**Background**

Builders of robot joints, feeders and light machine axes position by counting steps, without a sensor. A bare stepper motor of NEMA 23 size is too coarse and too weak for many of these axes. They need a geared stepper motor: a stepper motor and a reduction gearbox in one unit, with the output shaft in line with the body.

**Goals**

- Exactly 1,000 full steps for each turn of the output, with no rounding error.
- At least 2 N·m at the output near standstill, and light running up to 150 rpm.
- No more than 20 arcmin of backlash at the output.
- The output can be turned by hand with the power off.
- No relubrication in 5,000 hours.
- Middle price class; 10,000 a year.

**Constraints**

- Machine mount: four M5 screws on a 47.14 mm square and a 40 mm pilot bore, 3 mm deep.
- Output: customers' hubs have a 14 mm bore, a 5 mm keyway and a length of up to 30 mm, and are held by an M5 end screw.
- The motor is also sold without its reduction, for mounts with a 38.1 mm pilot bore, M4 screws on a 47.14 mm square and couplings for a 6.35 mm shaft that projects 21 mm.
- Behind the mounting face: at most 105 mm long, within a 65 mm square, leads aside. Mass at most 1.5 kg.
- Shaft loads: 150 N sideways, 20 mm out from the mounting face, and 50 N along the shaft either way.
- A jammed or struck machine may put 10 N·m on the output. Nothing may yield.
- Supply: existing two-phase bipolar drivers, 24 V, 2 A a phase, with screw terminals for four loose leads. A tug on the leads mustn't reach the winding's connections.
- Indoors, dusty, up to 40 °C, in any position. The housing stays below 80 °C while holding at full current.

# The design

**A thousand steps, in line**

The step count comes first. A stepper with 50 rotor teeth makes 200 full steps a turn, so 1,000 needs exactly 5:1. A longer direct-drive motor could reach 2 N·m: at 0.55 N·m from 13 mm of rotor iron it would want about 47 mm, which fits. It would still make 200 steps, so it loses.

If the gearbox loses a fifth, 2 N·m at the output asks 2 / 5 / 0.8 = 0.5 N·m of the motor. I aim for 0.55. The 10 N·m shock puts 2 N·m on the motor shaft.

A worm could lock against the hand and turns the output out of line. One spur pair of 21 and 105 teeth at module 0.5 sets the shafts 31.5 mm apart, and the wheel then reaches 58 mm from the motor's axis, where I have 32.5. A single planetary stage is coaxial and splits the load over three planets: 1 + 84/21 = 5.

**Fitting the gears between a shaft and a ring of screws**

The sun must sit on the 6.35 mm shaft that bare-motor customers need. With 21 teeth at module 0.5 its roots are at Ø9.25, which leaves a 1.44 mm rim round the 6.37 mm bore. With 18 teeth the rim would be 0.7 mm.

The ring is limited from outside. M5 heads on the 47.14 mm square leave room for a barrel of about Ø58; I take Ø57. The M4 screws that hold the flange sit on a 50 mm circle, so their threads start 23 mm from the axis. The Ø43 spigot bores leave 1.5 mm of steel there, and the ring's roots, at Ø42.75, let the broach pass through them. Module 0.6 with 18 and 72 teeth would put standard roots at Ø44.7 and leave 0.65 mm.

The planets would need 31.5 teeth, so they get 31, and the ring's profile is shifted to their 13 mm orbit. They run on needle cages and hardened 5 mm pins pressed into the carrier.

At 10 N·m the sun's teeth see 2,000 / 5.25 = 381 N. No gear floats, so I can't count on equal sharing. If one planet took it all, bending would be 381 / (6.6 × 0.5 × 0.33) = 350 MPa, which nitrided 42CrMo4 bears: its toughened core yields near 750 MPa, which leaves room for the notch at the root. The pins each take 10,000 / 3 / 13 = 256 N at 4.5 mm from the carrier, or 94 MPa, and 280 MPa if one takes everything. On the motor shaft's flat, which bears over 10.1 mm of length and 1.79 mm to each side of its middle, the pressure rises to 3 × 2,000 / (10.1 × 1.79²) = 185 MPa at the edge, barely under the 190 MPa at which annealed 303 may yield, so the shaft must be made of cold-drawn bar.

A floating sun would share the load better, but would need a coupling on a shaft that has to stay standard. Instead I centre everything closely: motor pilot 38.09 in 38.1 mm, spigots 42.99 in 43 mm.

**Keeping a side load out of the mesh**

The carrier and output shaft are one piece in two sealed 6003 bearings, 17 mm apart in the flange. With 150 N at 20 mm from the face, the front bearing takes 150 × 41 / 17 = 362 N and the rear one 212 N. These are small beside their ratings, about 3.2 kN at rest and 6 kN turning; stiffness chose the spacing. Two circlips hold the outer rings 7 mm apart. The spacer between the inner rings is 6.9 mm, which preloads the pair, by an estimated 100 N. A shim and a circlip close the stack on the shaft.

**A motor with a 0.06 mm gap**

Torque depends on the air gap: the rotor is Ø34.88 in a 35 mm bore. Both bells therefore locate in the honed stator bore itself, with Ø34.99 registers, and each register is turned in one chucking with its bearing pocket. The stator's eight poles stand 6.25 tooth pitches apart, so switching phases moves the rotor a quarter pitch, 1.8°. An axial magnet sits between two rotor stacks set half a pitch apart. The shaft is stainless 303, because a magnetic one would short the magnet.

Each pole carries 36 turns of 0.63 mm wire. A phase has 144 turns of about 66 mm, or 9.5 m, and 0.52 Ω. Both phases at 2 A give about 5 W once the copper is warm. Over roughly 0.022 m² of housing at 10 W/m²K that is a rise near 23 K. More turns would add torque at rest, but raise the inductance and cost speed at 24 V.

The four leads are laced to a coil ahead of their soldered joints, so a tug goes into the stator. A rubber grommet in the rear bell keeps them off the casting's edge.

**Making ten thousand**

- The bells have cored, drafted shapes that repay a die: A380 castings, machined only on seats, faces and holes.
- Stator and rotor sheets are stamped from 0.5 mm electrical steel and interlocked. The rotor's teeth are ground after pressing, turning on its own journals.
- Insulators and rotor spacers are moulded in nylon, which asks for draft and thin walls; the grommet is pressed in rubber. Coils are needle-wound in place, which asks for 4.1 mm slot mouths and a 2.5 mm way between coils.
- Adapter and flange are turned from square 6061 bar and anodised, with their fits masked.
- The barrel is turned from 42CrMo4 tube, broached and nitrided. A separate ring in an aluminium barrel would add a joint where there are 1.5 mm walls.
- The sun is hobbed and nitrided. The planets are hobbed from 16MnCr5, case-hardened and ground in the bore as a needle race.
- The output shaft is turned from toughened 42CrMo4 and ground.

The thrust washer is stamped from hard strip, and the bearing spacer is turned from tube and ground. Bearings, needle cages, pins, magnet, circlips, shims, wave washer, key and screws are bought.

**Order of assembly**

The stator is insulated, wound, wired, laced, tested and varnished; then the grommet goes over the leads. The rotor is pressed together and ground, then gets its spacers and bearings. Rear bell, wave washer, stator, rotor and front bell stack up and are clamped by four M3 screws, and only then is the magnet magnetised. The sun is bonded to its flat.

The gearbox is built from the flange: circlips, shaft with pins, first bearing and spacer, second bearing, shim and shaft circlip, barrel, planets, grease, thrust washer, adapter. Four low-head M4 screws under the motor's ears join the halves. Key and label come last.

**Check against the brief**

- 1,000 steps: met, 200 × 5.
- 2 N·m: 2.2 N·m expected at rest from 0.55 N·m at 80 %; to be tested. Slow full steps pull only about 0.7 of that, or 1.5 N·m, so the stack and the magnet's area must grow by about a third; 10 mm of length are free.
- 150 rpm: the motor turns at 750 rpm; to be tested.
- Backlash: met at nominal sizes. Tooth thinning gives 0.044 / 13 rad, or 12 arcmin, and needle play 0.01 / 13 rad, or 3; together about 14 arcmin of the 20. The rest is 0.02 mm at the planets' orbit; whether the tolerances of teeth and pins fit into it has to be worked out.
- Turning by hand: nothing locks; the effort is to be tested.
- 5,000 hours: sealed bearings and 4 ml of grease; to be tested.
- Machine mount: met, with a 40 mm pilot, 2.5 mm high, and 5.2 mm holes on 47.14 mm. Hubs: met at the full 30 mm, partly missed below it. They fit the Ø14 end, the key and the M5 thread. The Ø14 end is 29.5 mm long, which leaves a 30 mm hub 0.5 mm proud for the end screw's washer to press on; an end of 30.5 mm would stand 0.5 mm out of the hub and stop the washer short of it. Shorter hubs are clamped only through a spacer ring, which isn't in the model yet and must be added.
- Bare-motor mount: met, with the 38.09 mm pilot, 5 mm holes and 21 mm of 6.35 mm shaft.
- Size: met, 95 of 105 mm behind the face and 58.3 of 65 mm across the grommet's collar.
- Mass: met, about 1.3 of 1.5 kg.
- Shaft loads: met by calculation, with 362 N on the front bearing, rated 3.2 kN at rest; 50 N either way along the shaft ends on one of the flange's circlips.
- 10 N·m: bending is met even with one planet loaded; tooth surfaces are to be proof-tested, and the motor shaft needs its stronger bar.
- Supply: met with 24 V drivers that hold the current at 2 A, which a phase of 0.52 Ω needs; four loose leads, 300 mm long.
- Tug on the leads: to be tested.
- Below 80 °C: about 63 °C expected in a 40 °C room; to be tested.
- Dust, and any position: the ball bearings are sealed, but the motor's rear one faces the room through a 15 mm hole in the bell; to be tested.
- Price class: not costed; parts and work must be priced before release.

Some weak spots stay open. Planet loads may be uneven, and their sharing has to be measured. The grommet grips the leads but doesn't seal between them, so sealant must keep the dust out there. The leads aren't made for constant flexing; customers whose motors move must be asked if they need other ones. The rotor must stay in its stator, because taking it out weakens the magnet; the label must say so.

design.py (build123d, millimetres) builds the pieces and their assembly, and ends with product, the parts list, where each made piece names the folder of its shop programs. Its other words: bodies: what moves as one, the first standing still; joins: how the copies of a body hold; joints: a tree, each at 0 in the pose drawn; flexible: thin and springy; couples: gears, screws, belts and cables; order: each copy with the way it comes from, and how far; show: about six seconds of the product at work; stands: false if it is held, hung or bolted down; mounted: what a wall, door or bench holds; planet: wheels on a carrier; in_place: wound, tied or threaded where it sits; yearly: how many are made in a year; spec: the ratings, loads, sizes and flows of such a product; harnesses: wires and cables with their ends, holds and runs, cut to length; fills: oil, gas, sand, potting or vacuum in a vessel, not drawn. Part 1 of 2:

FILE: design.py
"""NEMA 23 hybrid stepper motor (1.8 degrees, 2 A, 0.55 N m) with a 5:1 planetary gearbox, standing on its rear face."""
from math import acos, cos, degrees, pi, radians, sin, tan

from build123d import *


# Motor frame and face: NEMA 23 (NEMA ICS 16)
FRAME, BOLT_SQUARE, MOTOR_HOLE = 56.4, 47.14, 5
MOTOR_PILOT, MOTOR_PILOT_H, MOTOR_SHAFT_OUT = 38.09, 1.6, 21  # pilot 38.1 h6
MOTOR_SHAFT, FLAT_ACROSS, FLAT_R = 6.35, 5.8, 0.5  # the NEMA 23 shaft and its flat
REAR_H, STACK_H, FRONT_H, EAR_H = 11.5, 18.5, 11, 5
EAR_R, RELIEF_R, LOBE_R = 4, 4.3, 2
TIE_AT, TIE_HOLE, NOTCH_W, NOTCH_L, NOTCH_H = (16.2, -24.7), 3.4, 7, 6.7, 3.4
EAR_SINK, NOTCH_FLARE = (7.3, 2.4), 5  # flat seats for low-head screws under the ears; the notches narrow inward to clear them
SHEET, SEAM_W, SEAM_DEPTH = 0.5, 0.15, 0.05  # the stator's sheets, and the seams that their rolled edges leave
DRAFT, CORE_DRAFT = 1.5, 3

# Inside of the bells, measured from the stator's face
ROOM, FRONT_ROOM_H, REAR_ROOM_H = 26, 6.5, 9
HUB_D, REGISTER_D, REGISTER_H, REGISTER_LEAD, REGISTER_RELIEF = 36, 34.99, 1.3, 0.1, 0.3  # the register reaches the third sheet
CORE_IN, CORE_OUT, CORE_H = 12.9, 15.8, 7
FRONT_POCKET, REAR_POCKET, LIP_D = 8.5, 9.2, 15  # the wave washer is flat 0.2 before the rotor could meet the rear register
LEAD_NOTCH_IN, LEAD_NOTCH_OUT, LEAD_NOTCH_H = 11, 9, 10
TROUGH_AT, TROUGH_RIM, TROUGH_FLOOR = 24.5, (5, 16), (3.5, 11)  # a ramped trough in the rear floor, where the laced leads pass under a coil

# Magnetic circuit: it holds about 0.6 N m at 2 A in both phases; a larger magnet would saturate the teeth
POLES, POLE_TEETH, ROTOR_TEETH = 8, 5, 50
BORE, AIR_GAP, TOOTH_GAP, TOOTH_DEPTH = 35, 0.06, 1.3, 0.8
SHOE, YOKE, NECK, MOUTH = 19.1, 25.6, 4.8, 4.1
ROTOR_STACK_H, MAGNET_BORE, MAGNET_D, MAGNET_H = 6.5, 8.5, 25, 1.5
SHAFT_D, SHAFT_END, SHAFT_CONE, ROTOR_BORE, ROTOR_PRESS = 8, 2.5, 1.5, 8.2, 0.02
INDEX_D, INDEX_CIRCLE = 2, 18
SPACER_D, SPACER_H, SLIP = 11, 3.5, 0.15
MOTOR_BEARING, JOURNAL_PRESS = (8, 22, 7), 0.005  # ISO 15: 608; all journals k5
ROTOR_D = BORE - 2 * AIR_GAP

TURNS, WIRE_D, ENAMEL_D, AMPS = 36, 0.63, 0.7, 2.0
LINER, COIL_BUILD, NEEDLE = 0.85, 4.65, 2.5
PHASES = {"A": (4, 2, 0, 6), "B": (3, 1, 7, 5)}  # the poles of each, in series from plus to minus
SENSE = {pole: (-1) ** i for poles in PHASES.values() for i, pole in enumerate(poles)}  # wound in turn one way and the other: N, S, N, S

# Gear train: 1 + 84 / 21 = 5, with 14 minutes of backlash at the output
MODULE, PRESSURE_ANGLE, THINNING = 0.5, 20, 0.022
SUN_TEETH, PLANET_TEETH, RING_TEETH, PLANETS = 21, 31, 84, 3
RING_TIPS, RING_ROOTS = 40.8, 42.75  # the ring's profile is shifted to suit the planets' orbit
SUN_H, PLANET_H, RING_H, TOOTH_LEAD = 11, 8, 8.5, (0.4, 0.7)  # the tooth ends are chamfered: depth, length
SUN_PLAY, PLANET_FLOAT = 0.02, 0.2
PIN_D, PIN_L, PIN_HOLE = 5, 16, 4.97
PLANET_BORE, NEEDLE_PLAY, PIN_WASHER = 8, 0.01, (5.1, 10, 0.3)  # needle cage K 5 x 8 x 8; DIN 988
CARRIER_D, CARRIER_H, SUN_ROOM, SHOULDER_D, SHOULDER_H = 37, 7.8, (13, 2.5), 20, 1
ORBIT = MODULE * (SUN_TEETH + PLANET_TEETH) / 2
SUN_BORE, SUN_FLAT = MOTOR_SHAFT + SUN_PLAY, FLAT_ACROSS - (MOTOR_SHAFT - SUN_PLAY) / 2
RATIO = 1 + RING_TEETH / SUN_TEETH

# Gearbox housing
PLATE, CORNER_D = 57.15, 77
ADAPTER_H, BARREL_D, BARREL_H, FLANGE_H = 5.5, 57, 39.5, 9
PILOT_D, PILOT_H, MOUNT_HOLE = 40, 2.5, 5.2
SCREW_CIRCLE, FRONT_SINK, FRONT_CLEAR = 50, (8, 4.5), 4.5
REAR_SINK, REAR_CLEAR = (6, 3.3), 3.4
SPIGOT_BORE, SPIGOT_D, SPIGOT_H, HUB_H = 43, 42.99, 4.5, 17  # H6/h5: these fits and the motor's pilot centre the sun
RECESS_D, RECESS_H, SUN_HOLE = 38.1, 2, 14  # NEMA 23 recess, H6
WASHER_D, WASHER_H, RING_START = 42.4, 0.5, 5.2
FRONT_TAP, REAR_TAP = (4, 9.5, 12), (3, 7, 9)  # size, thread depth, drill depth
EDGE = 0.3

# Output shaft: DIN 6885 A key on a 14 h7 shaft
OUT_D, OUT_L, END_L, TIP_CHAMFER = 14, 35, 29.5, 1  # a 30 mm hub stands 0.5 proud, for the end screw's washer
KEY_W, KEY_L, KEY_END, KEYWAY_W, KEYWAY_H = 5, 25, 3, 4.98, 3  # keyway 5 P9
END_TAP, END_CENTRE = (5, 12, 15), 6.5  # M5 behind a 60 degree centre
OUT_BEARING, OUT_SEAT = (17, 35, 10), 34.985
BEARING_GAP, PRELOAD, SLEEVE = 7, 0.1, (17.1, 21)  # the inner rings' sleeve is shorter than the outer rings' gap: about 100 N, back to back
SHAFT_GROOVE, SHAFT_CLIP_H = (16.2, 1.1), 1  # DIN 471, 17 mm
BORE_GROOVE, BORE_CLIP_H = (37, 1.6), 1.5  # DIN 472, 35 mm
SHIM_D, SHIM_H = 24, 0.3  # DIN 988

# Label and grommet
LABEL_W, LABEL_H, LABEL_T, LABEL_R = 30.5, 16, 0.2, 1
GROMMET_W, GROMMET_H, GROMMET_T = 12, 10.5, 1.5
TAP_DRILL = {3: 2.5, 4: 3.3, 5: 4.2}

# Flying leads: UL 3266, 300 V, 125 C
LEAD_SIZE, LEAD_D, BUNDLE_D = "AWG22", 1.55, 3.7
LEADS = {"A+": "black", "A-": "green", "B+": "red", "B-": "blue"}
LEAD_GRIP, LEAD_RISE, GRIP_AT = 0.5, 25, 2.5  # the grommet's bore squeezes the bundle, and rises from under the coil ends
LEAD_END, END_RISE, LEAD_OUT = (-42, 0, 14.5), 40, 17.4  # where they go on to the driver, and their free length from the grommet
FAN = {"black": (1.8, -1), "red": (0.6, 0), "blue": (-0.6, -1.3), "green": (-0.6, 1.5)}  # off the bundle's axis at its end: along y, and upward

# Wiring on the rear coil ends
JOINTS = {phase + sign: (poles[end], poles[end] + side * SENSE[poles[end]] / 2)  # a lead's pole, and the slot beside it where that coil starts or finishes
          for phase, poles in PHASES.items() for sign, end, side in (("+", 0, -1), ("-", -1, 1))}
JOINT_R, JOINT_DEPTH, JOINT_TIP = 23, 12, 1
CAP_D, CAP_L, CAP_GRIP = 2.3, 14, 0.5  # a capped joint fills the needle's way between two coils; the cap grips its lead at the mouth
LEAD_POLE, LACING_W, LACING_T = 4, 1.5, 0.3
LEAD_NEAR, LEAD_FAR = 18.5, (13, 19.3)  # free lengths to the lacing: from a near cap, and from a far one by way of the coil between
LEAD_KNEE = 4  # from the lacing to the grommet
CROSSOVERS, CROSSOVER_SIDE = {"A": (22.8, 15.6), "B": (24, 16.6)}, 3  # from the axis, outside the leads, and the free length to each neighbour; its ends, off the pole's middle

# Heights above the rear face
Z_FRONT = REAR_H + STACK_H
Z_FACE = Z_FRONT + FRONT_H
Z_MID = REAR_H + STACK_H / 2
Z_COIL = REAR_H - LINER - COIL_BUILD
Z_LEADS = Z_COIL - LACING_T - BUNDLE_D / 2
ROTOR_H = 2 * ROTOR_STACK_H + MAGNET_H
Z_ROTOR = Z_MID - ROTOR_H / 2
Z_BARREL = Z_FACE + ADAPTER_H
Z_MOTOR_TIP = Z_FACE + MOTOR_SHAFT_OUT
Z_SUN = Z_MOTOR_TIP - SUN_H
Z_PLANET = Z_BARREL + SPIGOT_H + WASHER_H + PLANET_FLOAT
Z_CARRIER = Z_PLANET + PLANET_H + PLANET_FLOAT + PIN_WASHER[2]
Z_FLANGE = Z_BARREL + BARREL_H
Z_MOUNT = Z_FLANGE + FLANGE_H
Z_BEARING = Z_CARRIER + CARRIER_H + SHOULDER_H
Z_SLEEVE = Z_BEARING + OUT_BEARING[2]
Z_GAP = Z_SLEEVE - PRELOAD / 2
Z_BORE_CLIPS = (Z_GAP, Z_GAP + BEARING_GAP - BORE_CLIP_H)
Z_BORE_GROOVES = (Z_GAP + BORE_CLIP_H - BORE_GROOVE[1], Z_BORE_CLIPS[1])
Z_SHIM = Z_SLEEVE + BEARING_GAP - PRELOAD + OUT_BEARING[2]
Z_SHAFT_CLIP = Z_SHIM + SHIM_H
Z_TIP = Z_MOUNT + OUT_L
Z_COLLAR = Z_TIP - END_L
Z_KEY = Z_TIP - KEY_END - KEY_L / 2

UP, DOWN = (Align.CENTER, Align.CENTER, Align.MIN), (Align.CENTER, Align.CENTER, Align.MAX)


def polar(r, angle):
    return r * cos(radians(angle)), r * sin(radians(angle))


def on_pole(pole, r, side=0, z=0):
    """A point r out along a pole and side across it; the slots have the half numbers between the poles."""
    return list(Vector(r, side, z).rotate(Axis.Z, 360 / POLES * pole))


CORNERS = [(x * BOLT_SQUARE / 2, y * BOLT_SQUARE / 2) for x, y in ((1, 1), (-1, 1), (-1, -1), (1, -1))]
SCREWS = [polar(SCREW_CIRCLE / 2, 45 + 90 * i) for i in range(4)]
PINS = [polar(ORBIT, 360 / PLANETS * i) for i in range(PLANETS)]
TIES = [tuple(Vector(TIE_AT).rotate(Axis.Z, 90 * i))[:2] for i in range(4)]


def turned(*points):
    """A solid of revolution from (diameter, z) points."""
    with BuildPart() as part:
        with BuildSketch(Plane.XZ):
            with BuildLine():
                Polyline([(d / 2, z) for d, z in points], close=True)
            make_face()
        revolve(axis=Axis.Z)
    return part.part


def tapped_hole(size, depth, drill_depth):
    """A thread down from z = 0, in a hole that ends in the drill's point."""
    drill = TAP_DRILL[size]
    return turned((0, 0), (size, 0), (size, -depth), (drill, -depth), (drill, -drill_depth), (0, -drill_depth - drill / 2 / tan(radians(59))))


def make_ring(bore, outside, height):
    with BuildPart() as part:
        Cylinder(outside / 2, height, align=UP)
        Hole(bore / 2)
    return part.part


# ---------------------------------------------------------------- motor

def body_outline():
    """The square of stator and bells, its corners relieved for the mounting screws."""
    with BuildSketch() as outline:
        Rectangle(FRAME, FRAME)
        with GridLocations(FRAME, FRAME, 2, 2):
            relief = FRAME - BOLT_SQUARE + 2 * RELIEF_R
            RectangleRounded(relief, relief, RELIEF_R, mode=Mode.SUBTRACT)
        fillet([v for v in outline.vertices() if max(abs(v.X), abs(v.Y)) > FRAME / 2 - EDGE], LOBE_R)
    return outline.sketch


def octagon(apothem, mode=Mode.ADD):
    return RegularPolygon(apothem, POLES, major_radius=False, rotation=180 / POLES, mode=mode)


def bell_core(room_h):
    """What the die's core leaves hollow in a bell: the room for the coil ends, and a groove round the bearing boss."""
    with BuildPart() as core:
        with BuildSketch():
            octagon(ROOM)
            fillet(vertices(), 2)
            Circle(HUB_D / 2, mode=Mode.SUBTRACT)
        extrude(amount=room_h, taper=CORE_DRAFT)
        fillet(core.edges().group_by(Axis.Z)[-1], 1)
        with BuildSketch(Plane.XZ) as groove:
            with Locations(((CORE_IN + CORE_OUT) / 2, -REGISTER_H)):
                Trapezoid(CORE_OUT - CORE_IN, CORE_H + REGISTER_H, 90 - CORE_DRAFT, align=(Align.CENTER, Align.MIN))
            fillet(groove.vertices().group_by(Axis.Y)[-1], 0.8)
        revolve(axis=Axis.Z)
    return core.part


def bell_seats(pocket, height):
    """What the lathe takes out of a bell: the bearing pocket, its lip, and the rim of the register."""
    d, mouth = MOTOR_BEARING[1], -REGISTER_H
    return [turned((0, mouth), (d + 2 * EDGE, mouth), (d, mouth + EDGE), (d, pocket), (LIP_D, pocket), (LIP_D, height), (0, height)),
            turned((REGISTER_D - 2 * REGISTER_LEAD, mouth), (REGISTER_D, mouth + REGISTER_LEAD), (REGISTER_D, REGISTER_RELIEF), (HUB_D + 1, REGISTER_RELIEF), (HUB_D + 1, mouth))]


def front_casting():
    """The front bell before it is bored and drilled; z = 0 lies on the stator."""
    with BuildPart() as bell:
        with BuildSketch(Plane.XY.offset(FRONT_H - EAR_H)):
            add(body_outline())
        extrude(amount=EAR_H - FRONT_H, taper=DRAFT)
        with BuildSketch(Plane.XY.offset(FRONT_H - EAR_H)):
            RectangleRounded(FRAME, FRAME, EAR_R)
        extrude(amount=EAR_H, taper=DRAFT)
        with Locations((0, 0, FRONT_H)):
            Cylinder(MOTOR_PILOT / 2, MOTOR_PILOT_H, align=UP)
        Cylinder(BORE / 2, REGISTER_H, align=DOWN)
        add(bell_core(FRONT_ROOM_H), mode=Mode.SUBTRACT)
        with BuildSketch(mode=Mode.PRIVATE) as outline, Locations((TIE_AT[0], -FRAME / 2)):  # a notch in each side for a tie screw's head
            Trapezoid(NOTCH_W, NOTCH_L, 90 - NOTCH_FLARE, align=(Align.CENTER, Align.MIN))
            fillet(outline.vertices().group_by(Axis.Y)[-1], 3)
            Rectangle(NOTCH_W, 2, align=(Align.CENTER, Align.MAX))
        with BuildSketch(Plane.XY.offset(FRONT_H - NOTCH_H)), PolarLocations(0, 4):
            add(outline.sketch)
        notches = extrude(amount=NOTCH_H, taper=-CORE_DRAFT, mode=Mode.PRIVATE)
        add([notch.fillet(0.4, notch.edges().group_by(Axis.Z)[0]) for notch in notches.solids()], mode=Mode.SUBTRACT)
    return bell.part


def make_front_bell():
    with BuildPart() as bell:
        add(front_casting())
        add(bell_seats(FRONT_POCKET, FRONT_H + MOTOR_PILOT_H), mode=Mode.SUBTRACT)
        chamfer(bell.faces().sort_by(Axis.Z)[-1].outer_wire().edges(), EDGE)
        with Locations(*TIES):
            Hole(TIE_HOLE / 2)
        with Locations(Plane.XY.offset(FRONT_H - EAR_H).reverse()), Locations(*CORNERS):
            Hole(MOTOR_HOLE / 2)
            Cylinder(EAR_SINK[0] / 2, EAR_SINK[1], align=DOWN, mode=Mode.SUBTRACT)
    return bell.part


def lead_notch():
    """A dovetail through the bell's wall, which keeps the grommet from being pulled out."""
    with BuildSketch() as notch:
        with BuildLine():
            Polyline((-FRAME / 2, LEAD_NOTCH_OUT / 2), (-FRAME / 2, -LEAD_NOTCH_OUT / 2), (-YOKE, -LEAD_NOTCH_IN / 2), (-YOKE, LEAD_NOTCH_IN / 2), close=True)
        make_face()
    return notch.sketch


def rear_casting():
    """The rear bell before it is bored and tapped; z = 0 lies on the stator."""
    with BuildPart() as bell:
        extrude(body_outline(), REAR_H, taper=DRAFT)
        fillet(bell.edges().group_by(Axis.Z)[-1], 0.8)
        Cylinder(BORE / 2, REGISTER_H, align=DOWN)
        add(bell_core(REAR_ROOM_H), mode=Mode.SUBTRACT)
        with BuildSketch():
            add(lead_notch())
            with Locations((-YOKE, 0)):
                Rectangle(4, LEAD_NOTCH_IN, align=(Align.MIN, Align.CENTER))
        extrude(amount=LEAD_NOTCH_H, taper=DRAFT, mode=Mode.SUBTRACT)
        for z, size in ((REAR_ROOM_H, TROUGH_RIM), (LEAD_NOTCH_H, TROUGH_FLOOR)):
            with BuildSketch(Plane.XY.offset(z)), Locations((-TROUGH_AT, 0)):
                RectangleRounded(*size, 1, align=(Align.MIN, Align.CENTER))
        loft(mode=Mode.SUBTRACT)
    return bell.part


def make_rear_bell():
    with BuildPart() as bell:
        add(rear_casting())
        add(bell_seats(REAR_POCKET, REAR_H), mode=Mode.SUBTRACT)
        with Locations(*[(x, -y) for x, y in TIES]):
            Hole(3 / 2)  # M3
    return bell.part


def slots(inset):
    """The eight winding slots, drawn in by inset."""
    with BuildSketch() as sketch:
        octagon(YOKE - inset)
        octagon(SHOE + inset, Mode.SUBTRACT)
        with PolarLocations(YOKE, POLES):
            Rectangle(YOKE, NECK + 2 * inset, mode=Mode.SUBTRACT)
        fillet(sketch.vertices(), EDGE)
    return sketch.sketch


def make_stator_stack(bore=BORE):
    # eight poles of five teeth; the sheets are drawn as one solid with their seams outside
    with BuildPart() as stack:
        with BuildSketch():
            add(body_outline())
            Circle(bore / 2, mode=Mode.SUBTRACT)
            add(slots(0), mode=Mode.SUBTRACT)
            with PolarLocations(SHOE, POLES, start_angle=180 / POLES):  # mouths for the winding needle
                Rectangle(7, MOUTH, mode=Mode.SUBTRACT)
            pitch = 360 / ROTOR_TEETH
            with PolarLocations(0, POLES), PolarLocations(BORE / 2, POLE_TEETH - 1, -pitch * (POLE_TEETH - 2) / 2, pitch * (POLE_TEETH - 1)):
                SlotOverall(2 * TOOTH_DEPTH, TOOTH_GAP, mode=Mode.SUBTRACT)
            with Locations(*TIES):
                Circle(TIE_HOLE / 2, mode=Mode.SUBTRACT)
        extrude(amount=STACK_H)
        with BuildSketch():
            Circle(FRAME)
            offset(body_outline(), -SEAM_DEPTH, mode=Mode.SUBTRACT)
        seam = extrude(amount=SEAM_W / 2, both=True, mode=Mode.PRIVATE)
        with Locations(*[(0, 0, SHEET * i) for i in range(1, round(STACK_H / SHEET))]):
            add(seam, mode=Mode.SUBTRACT)
    return stack.part


def coil_width(r):
    """Across a coil at r from the axis: its sides follow the slots and leave a way for the needle."""
    return 2 * r * tan(pi / POLES) - NEEDLE


def make_insulator():
    # lines half of each slot and guides the coil ends; z = 0 lies on the stator
    with BuildSketch() as mouths:
        octagon(SHOE + 2 * LINER)
        with PolarLocations(0, POLES // 2, angular_range=180):
            Rectangle(FRAME, coil_width(SHOE + LINER), mode=Mode.SUBTRACT)
    with BuildPart() as insulator:
        with BuildSketch():  # sleeves in the slots
            add(slots(0))
            add([slots(LINER), mouths.sketch], mode=Mode.SUBTRACT)
        extrude(amount=EDGE - STACK_H / 2, taper=0.5)
        with BuildSketch():  # cheeks inside and outside the coil ends
            octagon(YOKE)
            octagon(YOKE - LINER, Mode.SUBTRACT)
            octagon(SHOE + LINER)
            octagon(SHOE, Mode.SUBTRACT)
            add(mouths.sketch, mode=Mode.SUBTRACT)
        extrude(amount=LINER + COIL_BUILD, taper=0.5)
        with BuildSketch(Plane.YZ.offset(SHOE + LINER / 2)) as saddle:  # over each pole's neck
            Rectangle(NECK + 2 * LINER, LINER, align=(Align.CENTER, Align.MIN))
            fillet(saddle.vertices().group_by(Axis.Y)[-1], LINER * 0.75)
        neck = extrude(amount=YOKE - SHOE - LINER, mode=Mode.PRIVATE)
        with PolarLocations(0, POLES):
            add(neck)
    return insulator.part


def coil_room(inner, outer, over=0):
    """The outside of a coil between two distances from the motor's axis, grown by over; z = 0 lies on the inner cheek."""
    with BuildPart() as room:
        for r in (inner, outer):
            with BuildSketch(Plane.XY.offset(r - SHOE - LINER)):
                RectangleRounded(STACK_H + 2 * (LINER + COIL_BUILD + over), coil_width(r) + 2 * over, LINER * 0.75 + COIL_BUILD + over)
        loft()
    return room.part


def make_coil():
    # the room that one winding fills, its axis along z
    with BuildPart() as coil:
        add(coil_room(SHOE + LINER, YOKE - LINER))
        with BuildSketch():
            RectangleRounded(STACK_H + 2 * LINER, NECK + 2 * LINER, LINER * 0.75)
        extrude(amount=YOKE - SHOE, mode=Mode.SUBTRACT)
    return coil.part


def make_rotor_stack(outside=ROTOR_D, bore=ROTOR_BORE):
    with BuildPart() as stack:
        with BuildSketch():
            Circle(outside / 2)
            Circle(bore / 2, mode=Mode.SUBTRACT)
            with PolarLocations(ROTOR_D / 2, ROTOR_TEETH, start_angle=180 / ROTOR_TEETH):
                SlotOverall(2 * TOOTH_DEPTH, TOOTH_GAP, mode=Mode.SUBTRACT)
            with PolarLocations(INDEX_CIRCLE / 2, 2, start_angle=90 / ROTOR_TEETH):  # for the press's pins: a stack turned over on them is half a tooth on
                Circle(INDEX_D / 2, mode=Mode.SUBTRACT)
        extrude(amount=ROTOR_STACK_H)
    return stack.part


def rotor_shaft_profile():
    """(diameter, z) from the sun's end to the rear; the stacks' seat stands over the journals, so that they pass without scoring."""
    journal, seat = SHAFT_D + JOURNAL_PRESS, ROTOR_BORE + ROTOR_PRESS
    return [(MOTOR_SHAFT - 2 * EDGE, Z_MOTOR_TIP), (MOTOR_SHAFT, Z_MOTOR_TIP - EDGE), (MOTOR_SHAFT, Z_FACE), (journal, Z_FACE - SHAFT_CONE),
            (journal, Z_ROTOR + ROTOR_H), (seat, Z_ROTOR + ROTOR_H - 0.5), (seat, Z_ROTOR + 0.5), (journal, Z_ROTOR),
            (journal, SHAFT_END + EDGE), (journal - 2 * EDGE, SHAFT_END)]


def make_rotor_shaft():
    with BuildPart() as shaft:
        add(turned((0, Z_MOTOR_TIP), *rotor_shaft_profile(), (0, SHAFT_END)))
        with BuildSketch(Plane.XZ), Locations((FLAT_ACROSS - MOTOR_SHAFT / 2, Z_MOTOR_TIP)):  # the flat drives the sun, and its end stops it
            RectangleRounded(MOTOR_SHAFT, 2 * SUN_H, FLAT_R, align=(Align.MIN, Align.CENTER))
        extrude(amount=MOTOR_SHAFT, both=True, mode=Mode.SUBTRACT)
    return shaft.part


def make_rotor_spacer():
    with BuildPart() as spacer:
        Cone(SPACER_D / 2, SPACER_D / 2 - SPACER_H * tan(radians(1)), SPACER_H, align=UP)
        Hole((SHAFT_D + SLIP) / 2)
    return spacer.part


def lead_bore():
    """Drawn in the rear bell's coordinates."""
    with BuildPart() as bore, Locations((-YOKE, 0, REAR_H - Z_LEADS)):
        Cylinder((BUNDLE_D - LEAD_GRIP) / 2, GROMMET_W, rotation=(0, 90 - LEAD_RISE, 0))
    return bore.part


def make_grommet():
    """Drawn in the rear bell's coordinates."""
    with BuildPart() as grommet:
        extrude(lead_notch(), LEAD_NOTCH_H)
        with BuildSketch(Plane.YZ.offset(-FRAME / 2)) as collar:
            Rectangle(GROMMET_W, GROMMET_H, align=(Align.CENTER, Align.MIN))
            fillet(collar.vertices().group_by(Axis.Y)[-1], 2)
        extrude(amount=-GROMMET_T)
        add(lead_bore(), mode=Mode.SUBTRACT)
    return grommet.part


def make_label():
    with BuildPart() as label:
        with BuildSketch():
            RectangleRounded(LABEL_W, LABEL_H, LABEL_R)
        extrude(amount=LABEL_T)
    return label.part


# ---------------------------------------------------------------- gearbox

def involute(angle):
    return tan(angle) - angle


def flank(teeth, internal=False):
    """(radius, degrees from the tooth's middle) up one involute flank; for the ring gear, of a tooth space."""
    pitch, alpha = MODULE * teeth / 2, radians(PRESSURE_ANGLE)
    base = pitch * cos(alpha)
    root, tip = (RING_TIPS / 2, RING_ROOTS / 2) if internal else (pitch - 1.25 * MODULE, pitch + MODULE)
    half = (pi * MODULE / 2 + (THINNING if internal else -THINNING)) / (2 * pitch) + involute(alpha)
    if internal:  # the profile shift
        working = acos(MODULE * (teeth - PLANET_TEETH) / 2 * cos(alpha) / ORBIT)
        half += (involute(working) - involute(alpha)) * (teeth - PLANET_TEETH) / teeth
    start = max(root, base)
    radii = [root] * (root < base) + [start + (tip - start) * (i / 4) ** 1.5 for i in range(5)]
    return [(r, degrees(half - involute(acos(min(1, base / r))))) for r in radii]


def gear_outline(teeth, internal=False):
    side, step = flank(teeth, internal), 360 / teeth
    (root, root_angle), (tip, tip_angle) = side[0], side[-1]
    with BuildSketch() as gear:
        with BuildLine():
            for middle in [step * i for i in range(teeth)]:
                for way in (-1, 1):
                    points = [polar(r, middle + way * angle) for r, angle in side]
                    Spline(points[-5:])
                    if len(points) > 5:
                        Line(points[:2])
                CenterArc((0, 0), tip, middle - tip_angle, 2 * tip_angle)
                CenterArc((0, 0), root, middle + root_angle, step - 2 * root_angle)
        make_face()
    return gear.sketch


def gear_blank(teeth, height):
    """(diameter, z) along the tips, from z = 0; the chamfers lead the teeth into mesh."""
    tips, (depth, length) = MODULE * (teeth + 2), TOOTH_LEAD
    return [(tips - 2 * depth, 0), (tips, length), (tips, height - length), (tips - 2 * depth, height)]


def spur_gear(teeth, height):
    blank = gear_blank(teeth, height)
    with BuildPart() as gear:
        extrude(gear_outline(teeth), height)
        for (d0, z0), (d1, z1) in (blank[:2], blank[:1:-1]):
            beyond = (2 * d1 - d0, 2 * z1 - z0)
            add(turned((d0, z0), beyond, (beyond[0], z0)), mode=Mode.SUBTRACT)
    return gear.part


def make_sun_gear():
    with BuildPart() as sun:
        add(spur_gear(SUN_TEETH, SUN_H))
        with BuildSketch():
            Circle(SUN_BORE / 2)
            split(bisect_by=Plane.YZ.offset(SUN_FLAT), keep=Keep.BOTTOM)
        extrude(amount=SUN_H, mode=Mode.SUBTRACT)
        Cone(SUN_BORE / 2 + EDGE, SUN_BORE / 2 - 2 * EDGE, 3 * EDGE, align=UP, mode=Mode.SUBTRACT)
    return sun.part


def make_planet_gear():
    with BuildPart() as planet:
        add(spur_gear(PLANET_TEETH, PLANET_H))
        Hole(PLANET_BORE / 2)  # the needles' outer race
        chamfer(planet.edges().filter_by(GeomType.CIRCLE).group_by(SortBy.RADIUS)[0].sort_by(Axis.Z)[-1], EDGE)
    return planet.part


def make_ring_gear_barrel():
    ring_end = RING_START + RING_H
    with BuildPart() as barrel:
        add(turned((RING_TIPS, RING_START), (SPIGOT_BORE, RING_START), (SPIGOT_BORE, EDGE), (SPIGOT_BORE + 2 * EDGE, 0),
                   (BARREL_D - 2 * EDGE, 0), (BARREL_D, EDGE), (BARREL_D, BARREL_H - EDGE), (BARREL_D - 2 * EDGE, BARREL_H),
                   (SPIGOT_BORE + 2 * EDGE, BARREL_H), (SPIGOT_BORE, BARREL_H - EDGE), (SPIGOT_BORE, ring_end), (RING_TIPS, ring_end)))
        fillet(barrel.faces().filter_by(Plane.XY).sort_by(Axis.Z)[-2].outer_wire().edges(), 0.4)
        extrude(gear_outline(RING_TEETH, internal=True), BARREL_H, mode=Mode.SUBTRACT)
        with Locations(Plane.XY.offset(BARREL_H)), Locations(*SCREWS):
            add(tapped_hole(*FRONT_TAP), mode=Mode.SUBTRACT)
        with Locations(Plane.XY.reverse()), Locations(*SCREWS):
            add(tapped_hole(*REAR_TAP), mode=Mode.SUBTRACT)
    return barrel.part


def plate_outline():
    """Square bar with its corners turned off."""
    with BuildSketch() as outline:
        Rectangle(PLATE, PLATE)
        Circle(CORNER_D / 2, mode=Mode.INTERSECT)
    return outline.sketch


def make_adapter_plate():
    top = ADAPTER_H + SPIGOT_H
    with BuildPart() as plate:
        extrude(plate_outline(), ADAPTER_H)
        add(turned((0, ADAPTER_H), (SPIGOT_D, ADAPTER_H), (SPIGOT_D, top - EDGE), (SPIGOT_D - 2 * EDGE, top), (0, top)))
        with Locations(Plane.XY.reverse()):
            CounterBoreHole(SUN_HOLE / 2, RECESS_D / 2, RECESS_H)  # takes the NEMA 23 pilot
            Cone(RECESS_D / 2, RECESS_D / 2 + EDGE, EDGE, align=DOWN, mode=Mode.SUBTRACT)
            with Locations(*SCREWS):
                CounterBoreHole(REAR_CLEAR / 2, REAR_SINK[0] / 2, REAR_SINK[1])
        with Locations(*CORNERS):
            Hole(4 / 2)  # M4 on the NEMA 23 square
    return plate.part


def make_output_flange():
    seat, top = OUT_SEAT, FLANGE_H + PILOT_H
    with BuildPart() as flange:
        extrude(plate_outline(), FLANGE_H)
        add(turned((0, -HUB_H), (SPIGOT_D - 2 * EDGE, -HUB_H), (SPIGOT_D, EDGE - HUB_H), (SPIGOT_D, 0), (0, 0)))
        add(turned((0, FLANGE_H), (PILOT_D, FLANGE_H), (PILOT_D, top - EDGE), (PILOT_D - 2 * EDGE, top), (0, top)))
        add(turned((0, -HUB_H), (seat + 2 * EDGE, -HUB_H), (seat, EDGE - HUB_H), (seat, top - EDGE), (seat + 2 * EDGE, top), (0, top)), mode=Mode.SUBTRACT)
        with Locations(*[(0, 0, z - Z_FLANGE) for z in Z_BORE_GROOVES]):
            Cylinder(BORE_GROOVE[0] / 2, BORE_GROOVE[1], align=UP, mode=Mode.SUBTRACT)
        with Locations(Plane.XY.offset(FLANGE_H)):
            with Locations(*SCREWS):
                CounterBoreHole(FRONT_CLEAR / 2, FRONT_SINK[0] / 2, FRONT_SINK[1])
            with Locations(*CORNERS):  # NEMA 23 square
                Hole(MOUNT_HOLE / 2)
    return flange.part


def output_shaft_profile(stock=0):
    """(diameter, z) from the tip to the carrier's face; stock is left on the diameters that are ground."""
    end, journal, back = OUT_D + stock, OUT_BEARING[0] + JOURNAL_PRESS + stock, Z_CARRIER + CARRIER_H
    return [(end - 2 * TIP_CHAMFER, Z_TIP), (end, Z_TIP - TIP_CHAMFER), (end, Z_COLLAR), (journal - 1, Z_COLLAR), (journal, Z_COLLAR - 0.5),
            (journal, Z_BEARING), (SHOULDER_D, Z_BEARING), (SHOULDER_D, back), (CARRIER_D - 2 * EDGE, back), (CARRIER_D, back - EDGE),
            (CARRIER_D, Z_CARRIER + EDGE), (CARRIER_D - 2 * EDGE, Z_CARRIER)]


def make_output_shaft():
    """Shaft and planet carrier in one piece."""
    with BuildPart() as shaft:
        add(turned((0, Z_TIP), *output_shaft_profile(), (0, Z_CARRIER)))
        with Locations((0, 0, Z_CARRIER)):
            Cylinder(SUN_ROOM[0] / 2, SUN_ROOM[1], align=UP, mode=Mode.SUBTRACT)
        with Locations((0, 0, Z_SHAFT_CLIP + SHAFT_CLIP_H - SHAFT_GROOVE[1])):
            add(make_ring(SHAFT_GROOVE[0], SHOULDER_D, SHAFT_GROOVE[1]), mode=Mode.SUBTRACT)
        with BuildSketch(Plane.XZ.offset(OUT_D / 2)), Locations((0, Z_KEY)):
            SlotOverall(KEY_L, KEYWAY_W, rotation=90)
        extrude(amount=-KEYWAY_H, mode=Mode.SUBTRACT)
        with Locations((0, 0, Z_TIP)):
            add(tapped_hole(*END_TAP), mode=Mode.SUBTRACT)
            Cone(0, END_CENTRE / 2, END_CENTRE / 2 / tan(radians(30)), align=DOWN, mode=Mode.SUBTRACT)
        with Locations(*PINS):  # the pins are pressed through until they meet the anvil, flush with the carrier's back
            Hole(PIN_HOLE / 2, Z_BEARING)
    return shaft.part


def make_bearing_spacer():
    return make_ring(*SLEEVE, BEARING_GAP - PRELOAD)


def make_thrust_washer():
    return make_ring(SUN_HOLE, WASHER_D, WASHER_H)


# ---------------------------------------------------------------- bought parts

def ball_track(bore, outside, width, play=0):
    with BuildPart() as track, Locations((0, 0, width / 2)):
        Torus((bore + outside) / 4, 0.14 * (outside - bore) + play)
    return track.part


def make_inner_ring(bore, outside, width):
    with BuildPart() as ring:
        add(make_ring(bore, bore + 0.32 * (outside - bore), width))
        add(ball_track(bore, outside, width, 0.03), mode=Mode.SUBTRACT)
    return ring.part


def make_outer_ring(bore, outside, width):
    """The outer ring with its balls and two rubber seals."""
    lip, rim = bore + 0.32 * (outside - bore) + 0.5, outside - 0.28 * (outside - bore)
    half = [(lip, EDGE), (rim, EDGE), (rim, 0), (outside - 2 * EDGE, 0), (outside, EDGE)]
    with BuildPart() as ring:
        add([turned(*half, *[(d, width - z) for d, z in reversed(half)]), ball_track(bore, outside, width)])
    return ring.part


def make_wave_washer(bore=15.8, outside=21.6, sheet=0.2, height=0.95, waves=3):
    # 1.4 high when free and about 23 N in its room of 0.7; drawn only 0.25 into the bearing
    def rim(d, z):
        return Edge.make_spline([Vector(*polar(d / 2, a), z + (height - sheet) * (1 + cos(radians(waves * a))) / 2) for a in range(0, 360, 15)], periodic=True)
    rims = [rim(bore, 0), rim(outside, 0), rim(outside, sheet), rim(bore, sheet)]
    return Solid(Shell([Face.make_surface_from_curves(a, b) for a, b in zip(rims, rims[1:] + rims[:1])]))


def make_circlip(groove, thickness, width, lug):
    """A tapered retaining ring; width and lug count outward from the groove's floor, or inward if negative."""
    with BuildPart() as clip:
        with BuildSketch():
            radii = [(groove / 2, 0), (groove / 2 + 0.75 * width, -0.25 * width)]
            for (r, y), mode in zip(sorted(radii, reverse=True), (Mode.ADD, Mode.SUBTRACT)):
                with Locations((0, y)):
                    Circle(r, mode=mode)
            with PolarLocations(groove / 2 + lug * 0.55, 2, 90 - 14, 2 * 28):
                Circle(abs(lug) * 0.45)
                Circle(abs(lug) * 0.22, mode=Mode.SUBTRACT)
            Rectangle(groove / 9, groove, align=(Align.CENTER, Align.MIN), mode=Mode.SUBTRACT)
        extrude(amount=thickness)
    return clip.part


def shank(d, length):
    return [(d, -length + 0.12 * d), (0.76 * d, -length), (0, -length)]


def make_cap_screw(d, length, head, height, key):
    with BuildPart() as screw:
        add(turned((0, height), (head - 0.2 * d, height), (head, height - 0.1 * d), (head, 0), (d, 0), *shank(d, length)))
        with BuildSketch(Plane.XY.offset(height)):
            RegularPolygon(key / 2, 6, major_radius=False)
        extrude(amount=-0.55 * d, mode=Mode.SUBTRACT)
    return screw.part


def cross_recess(span, depth):
    with BuildPart() as recess:
        with BuildSketch():
            Rectangle(span, span / 4)
            Rectangle(span / 4, span)
        extrude(amount=-depth)
        Cone(span / 5, span / 2, depth, align=DOWN, mode=Mode.INTERSECT)
    return recess.part


def make_tie_screw(d=3, length=35, head=5.6, height=2.4):
    with BuildPart() as screw:
        add(turned((0, height), (head, height), (head, 0), (d, 0), *shank(d, length)))
        fillet(screw.edges().group_by(Axis.Z)[-1], 1.3)
        with Locations((0, 0, height)):
            add(cross_recess(3, 1.6), mode=Mode.SUBTRACT)
    return screw.part


def make_planet_pin():
    return turned((0, 0), (PIN_D - 1, 0), (PIN_D, 0.5), (PIN_D, PIN_L - 0.5), (PIN_D - 1, PIN_L), (0, PIN_L))


def make_lead_tie():
    # laced through the slots round one coil and hitched round the leads; drawn in that coil's coordinates
    span = YOKE - LINER - LACING_W, YOKE - LINER
    with BuildPart() as tie:
        add(coil_room(*span, LACING_T))
        add(coil_room(*span), mode=Mode.SUBTRACT)
        with BuildSketch(Plane.XY.offset(span[0] - SHOE - LINER)), Locations((Z_MID - Z_LEADS, 0)):
            Circle(BUNDLE_D / 2 + LACING_T)
            Rectangle(BUNDLE_D / 2 + LACING_T, BUNDLE_D + 2 * LACING_T, align=(Align.MAX, Align.CENTER))
            Circle(BUNDLE_D / 2, mode=Mode.SUBTRACT)
        extrude(amount=LACING_W)
    return tie.part


def make_joint_cap():
    # shrunk over a soldered joint and the end of its lead's insulation
    with BuildPart() as cap:
        Cylinder(CAP_D / 2, CAP_L, align=UP)
        fillet(cap.edges().group_by(Axis.Z)[-1], 1)
        Cylinder(LEAD_D / 2, JOINT_DEPTH + JOINT_TIP, align=UP, mode=Mode.SUBTRACT)
    return cap.part


def make_key():
    with BuildPart() as key:
        with BuildSketch():
            SlotOverall(KEY_L, KEY_W, rotation=90)
        extrude(amount=KEY_W)
        chamfer(key.edges().filter_by(Plane.XY), 0.25)
    return key.part


if __name__ == "__main__":
    def at(z, x=0, y=0):
        return Location((x, y, z))

    flip = Rotation(180, 0, 0)
    insulator, coil, rotor_stack, spacer = make_insulator(), make_coil(), make_rotor_stack(), make_rotor_spacer()
    motor_inner, motor_outer = make_inner_ring(*MOTOR_BEARING), make_outer_ring(*MOTOR_BEARING)
    out_inner, out_outer = make_inner_ring(*OUT_BEARING), make_outer_ring(*OUT_BEARING)
    planet, pin, pin_washer = make_planet_gear(), make_planet_pin(), make_ring(*PIN_WASHER)
    needle_cage = make_ring(PIN_D + NEEDLE_PLAY, PLANET_BORE, PLANET_H)
    bore_clip = make_circlip(BORE_GROOVE[0], BORE_CLIP_H, -3.4, -5.4)
    tie_screw, motor_screw = make_tie_screw(), make_cap_screw(4, 8, 7, 2.8, 2.5)
    adapter_screw, flange_screw = make_cap_screw(3, 8, 5.5, 3, 2.5), make_cap_screw(4, 12, 7, 4, 3)
    joint_cap = make_joint_cap()
    poles = [Rotation(0, 0, 360 / POLES * i) * at(Z_MID, SHOE + LINER) * Rotation(0, 90, 0) for i in range(POLES)]
    motor_bearings = [at(Z_ROTOR - SPACER_H - MOTOR_BEARING[2]), at(Z_ROTOR + ROTOR_H + SPACER_H)]
    assembly = Compound(children=[
        at(REAR_H) * flip * make_rear_bell(),  # Rear bell-1
        at(REAR_H) * make_stator_stack(),  # Stator stack-1
        at(Z_FRONT) * make_front_bell(),  # Front bell-1
        *[place * insulator for place in (at(REAR_H) * flip, at(Z_FRONT))],  # Insulator
        *[place * coil for place in poles],  # Coil
        at(REAR_H) * flip * make_grommet(),  # Grommet-1
        poles[LEAD_POLE] * make_lead_tie(),  # Lead tie-1
        *[Location(on_pole(slot, JOINT_R, z=REAR_H)) * joint_cap for _, slot in JOINTS.values()],  # Joint cap
        at(Z_MID, 0, -FRAME / 2) * Rotation(90, 0, 0) * make_label(),  # Label-1
        *[at(Z_FACE - NOTCH_H, *xy) * tie_screw for xy in TIES],  # Tie screw
        at(REAR_H - REAR_POCKET) * make_wave_washer(),  # Wave washer-1
        at(0) * make_rotor_shaft(),  # Rotor shaft-1
        at(Z_ROTOR) * rotor_stack,  # Rotor stack-1
        at(Z_ROTOR + ROTOR_H) * Rotation(0, 0, 180 / ROTOR_TEETH) * flip * rotor_stack,  # Rotor stack-2
        at(Z_MID - MAGNET_H / 2) * make_ring(MAGNET_BORE, MAGNET_D, MAGNET_H),  # Ring magnet-1
        *[place * spacer for place in (at(Z_ROTOR) * flip, at(Z_ROTOR + ROTOR_H))],  # Rotor spacer
        *[place * motor_inner for place in motor_bearings],  # Motor bearing inner ring
        *[place * motor_outer for place in motor_bearings],  # Motor bearing outer ring
        at(Z_SUN) * make_sun_gear(),  # Sun gear-1
        at(Z_FACE) * make_adapter_plate(),  # Adapter plate-1
        *[at(Z_FACE - EAR_H + EAR_SINK[1], *xy) * flip * motor_screw for xy in CORNERS],  # Motor screw
        *[at(Z_FACE + REAR_SINK[1], *xy) * flip * adapter_screw for xy in SCREWS],  # Adapter screw
        at(Z_BARREL + SPIGOT_H) * make_thrust_washer(),  # Thrust washer-1
        at(Z_BARREL) * make_ring_gear_barrel(),  # Ring gear barrel-1
        *[at(Z_PLANET, *xy) * Rotation(0, 0, 360 / PLANETS * i) * planet for i, xy in enumerate(PINS)],  # Planet gear
        *[at(Z_PLANET, *xy) * needle_cage for xy in PINS],  # Needle cage
        *[at(Z_CARRIER, *xy) * flip * pin_washer for xy in PINS],  # Planet washer
        *[at(Z_CARRIER + CARRIER_H - PIN_L, *xy) * pin for xy in PINS],  # Planet pin
        at(0) * make_output_shaft(),  # Output shaft-1
        *[at(z) * out_inner for z in (Z_BEARING, Z_SHIM - OUT_BEARING[2])],  # Output bearing inner ring
        *[at(z) * out_outer for z in (Z_GAP - OUT_BEARING[2], Z_GAP + BEARING_GAP)],  # Output bearing outer ring
        at(Z_SLEEVE) * make_bearing_spacer(),  # Bearing spacer-1
        *[at(z) * bore_clip for z in Z_BORE_CLIPS],  # Bore circlip
        at(Z_SHIM) * make_ring(OUT_BEARING[0] + 0.1, SHIM_D, SHIM_H),  # Shim-1
        at(Z_SHAFT_CLIP) * make_circlip(SHAFT_GROOVE[0], SHAFT_CLIP_H, 2.3, 3.8),  # Shaft circlip-1
        at(Z_FLANGE) * make_output_flange(),  # Output flange-1
        *[at(Z_MOUNT - FRONT_SINK[1], *xy) * flange_screw for xy in SCREWS],  # Flange screw
        at(Z_KEY, 0, KEYWAY_H - OUT_D / 2) * Rotation(90, 0, 0) * make_key(),  # Key-1
    ])


# ---------------------------------------------------------------- product

def copies(name, count):
    return [f"{name}-{i + 1}" for i in range(count)]


def made(name, material, finish):
    return {name: {"folder": name.lower().replace(" ", "_"), "material": material, "finish": finish}}


def put(names, way=1, travel=30):
    return {"put": [names] if isinstance(names, str) else names, "from": [0, 0, way], "travel": travel}


def bearing(name, n):
    return [f"{name} bearing inner ring-{n}", f"{name} bearing outer ring-{n}"]


def sealed_bearing(name, number, sizes):
    unit = {"bought": "sealed ball bearing {}-2RS, {} x {} x {}".format(number, *sizes), "material": "bearing steel 100Cr6", "finish": "steel"}
    return {f"{name} bearing inner ring": unit, f"{name} bearing outer ring": unit}


def hinge(name, on, moves, xy=(0, 0)):
    return {"name": name, "type": "hinge", "on": on, "moves": moves, "at": [*xy, Z_SUN], "axis": [0, 0, 1]}


TAPPED = {"Tie screw": "Rear bell-1", "Motor screw": "Adapter plate-1", "Adapter screw": "Ring gear barrel-1", "Flange screw": "Ring gear barrel-1"}


def coil_on(pole):
    return f"Coil-{pole % POLES + 1}"


def varnished(pole, r, d):
    """Where a wire of diameter d crosses a coil's rear end, and the varnish holds it."""
    return {"by": "glue", "on": coil_on(pole), "at": on_pole(pole, r, z=Z_COIL - d / 2), "along": on_pole(pole, 0, 1), "after": "Lead tie-1"}


def crossover(phase, n):
    # the winding wire goes on uncut from a coil's finish, over its neighbour, to the start of the phase's next coil
    (first, second), (r, length), net = PHASES[phase][n - 1:n + 1], CROSSOVERS[phase], f"{phase}{n}"
    return {"name": f"Crossover {net}", "after": coil_on(second),
            "ends": {name: {"on": coil_on(pole), "by": "lead", "at": on_pole(pole, r, way * CROSSOVER_SIDE, Z_COIL - ENAMEL_D / 2), "out": on_pole(pole, 0, way)}
                     for name, pole, way in (("finish", first, -1), ("start", second, 1))},
            "holds": {"varnish": varnished(first - 1, r, ENAMEL_D)},
            "runs": [["finish", length, "varnish", length, "start"]],
            "cables": [{"kind": f"1x{pi * WIRE_D ** 2 / 4:.2f} orange enamelled copper wire", "d": ENAMEL_D, "from": "finish", "to": "start", "cores": [[net, "1", "1", "orange", AMPS]]}]}


def flying_leads():
    # each lead is twisted to the tail of its winding and soldered; the tail, which lies beside it in the cap, counts as coil
    # the leads go on to 300 long, with stripped and tinned tips for the driver's terminals
    rise, last = [Vector(-1, 0, 0).rotate(Axis.Y, angle) for angle in (LEAD_RISE, END_RISE)]
    tips = {net: list(Vector(LEAD_END) + Vector(0, *FAN[colour]).rotate(Axis.Y, END_RISE)) for net, colour in LEADS.items()}
    ends = {"driver": {"by": "open", "at": LEAD_END, "out": list(-last), "pins": tips}}
    holds = {"lacing": {"by": "Lead tie-1", "at": [LINER + LACING_W / 2 - YOKE, 0, Z_LEADS], "along": [-1, 0, 0], "after": "Lead tie-1"},
             "grommet": {"by": "Grommet-1", "at": list(Vector(-YOKE, 0, Z_LEADS) + rise * GRIP_AT), "along": list(rise), "after": "Grommet-1"}}
    runs = [["lacing", LEAD_KNEE, "grommet", LEAD_OUT, "driver"]]
    for cap, (net, (pole, slot)) in zip(copies("Joint cap", 4), JOINTS.items()):
        ends[net] = {"on": coil_on(pole), "by": "solder", "at": on_pole(slot, JOINT_R, z=REAR_H + JOINT_DEPTH), "out": [0, 0, -1]}
        holds[f"{net} cap"] = {"by": cap, "at": on_pole(slot, JOINT_R, z=REAR_H + CAP_GRIP), "along": [0, 0, -1], "after": cap}
        way, passed = [LEAD_NEAR], LEAD_POLE + int(slot - LEAD_POLE)
        if passed != LEAD_POLE:  # a lead from a far slot crosses a coil on its way
            holds[f"{net} varnish"] = varnished(passed, JOINT_R * cos(pi / POLES), LEAD_D)
            way = [LEAD_FAR[0], f"{net} varnish", LEAD_FAR[1]]
        runs.append([net, JOINT_DEPTH - JOINT_TIP - CAP_GRIP, f"{net} cap", *way, "lacing"])
    return {"name": "Leads", "after": "Coil-1", "ends": ends, "holds": holds, "runs": runs,
            "wires": [[net, f"{net}.1", f"driver.{net}", f"{LEAD_SIZE} {colour}", AMPS] for net, colour in LEADS.items()]}


product = {
    "name": "NEMA 23 stepper motor with 5:1 planetary gearbox",
    "yearly": 10000,
    "pieces": {
        **made("Rear bell", "aluminium A380", "aluminium"),
        **made("Front bell", "aluminium A380", "aluminium"),
        **made("Stator stack", "electrical steel M400-50A", "black paint"),
        **made("Insulator", "PA6", "white plastic"),
        **made("Coil", "copper winding", "copper"),
        **made("Grommet", "rubber NBR", "black rubber"),
        **made("Label", "polyester film", "white plastic"),
        **made("Rotor shaft", "stainless steel 303", "stainless steel"),
        **made("Rotor stack", "electrical steel M400-50A", "steel"),
        **made("Rotor spacer", "PA6-GF30", "black plastic"),
        **made("Sun gear", "alloy steel 42CrMo4", "steel"),
        **made("Planet gear", "case-hardening steel 16MnCr5", "steel"),
        **made("Ring gear barrel", "alloy steel 42CrMo4", "blackened steel"),
        **made("Thrust washer", "spring steel", "steel"),
        **made("Adapter plate", "aluminium 6061-T6", "black anodised"),
        **made("Output flange", "aluminium 6061-T6", "black anodised"),
        **made("Output shaft", "alloy steel 42CrMo4", "steel"),
        **made("Bearing spacer", "steel C45", "steel"),
        "Ring magnet": {"bought": "NdFeB ring magnet N35SH 25 x 8.5 x 1.5, axial", "material": "magnet NdFeB", "finish": "nickel", "grams": 5},
        **sealed_bearing("Motor", 608, MOTOR_BEARING),  # their seals keep the gears' grease in, and out of the air gap
        **sealed_bearing("Output", 6003, OUT_BEARING),
        "Wave washer": {"bought": "wave spring washer 15.8 x 21.6 x 0.2, 1.4 high, for a 608 bearing", "material": "spring steel", "finish": "blackened steel", "flexible": True},
        "Needle cage": {"bought": "needle roller bearing cage K 5 x 8 x 8 TN", "material": "bearing steel 100Cr6", "finish": "steel"},
        "Planet pin": {"bought": "hardened and ground bearing roller 5 h5 x 16", "material": "bearing steel 100Cr6", "finish": "steel"},
        "Planet washer": {"bought": "hardened shim ring DIN 988 5 x 10 x 0.3", "material": "spring steel", "finish": "steel"},
        "Shim": {"bought": "shim ring DIN 988 17 x 24 x 0.3", "material": "spring steel", "finish": "steel"},
        "Bore circlip": {"bought": "circlip DIN 472 35 x 1.5", "material": "spring steel", "finish": "blackened steel", "flexible": True},
        "Shaft circlip": {"bought": "circlip DIN 471 17 x 1", "material": "spring steel", "finish": "steel", "flexible": True},
        "Key": {"bought": "parallel key DIN 6885 A 5 x 5 x 25", "material": "steel C45", "finish": "steel"},
        "Lead tie": {"bought": "nylon lacing tape 1.5 x 0.3", "material": "PA6", "finish": "white plastic", "flexible": True},
        "Joint cap": {"bought": "heat-shrink polyester end cap for motor windings 3 x 14, 130 C", "material": "polyester film", "finish": "white plastic", "flexible": True},
        "Tie screw": {"bought": "ISO7045 M3x35", "finish": "zinc steel"},
        "Motor screw": {"bought": "low-head socket screw DIN 7984 M4 x 8", "material": "bolt steel 23MnB4", "finish": "zinc steel",
                        "threads": [{"male": True, "d": 4, "pitch": 0.7, "from": [0, 0, 0], "to": [0, 0, -8]}]},
        "Adapter screw": {"bought": "ISO4762 M3x8", "finish": "blackened steel"},
        "Flange screw": {"bought": "ISO4762 M4x12", "finish": "blackened steel"},
    },
    "bodies": {
        "frame": ["Rear bell-1"],  # the thrust washer lies still: it has more friction on the adapter than the planets have on it
        "rotor": ["Rotor shaft-1", "Ring magnet-1", "Sun gear-1", *copies("Rotor stack", 2), *copies("Rotor spacer", 2), *copies("Motor bearing inner ring", 2)],
        "carrier": ["Output shaft-1", "Key-1", "Bearing spacer-1", "Shim-1", "Shaft circlip-1", *copies("Output bearing inner ring", 2),
                    *copies("Planet pin", PLANETS), *copies("Planet washer", PLANETS)],
        **{f"planet {n}": [f"Planet gear-{n}", f"Needle cage-{n}"] for n in range(1, PLANETS + 1)},
    },
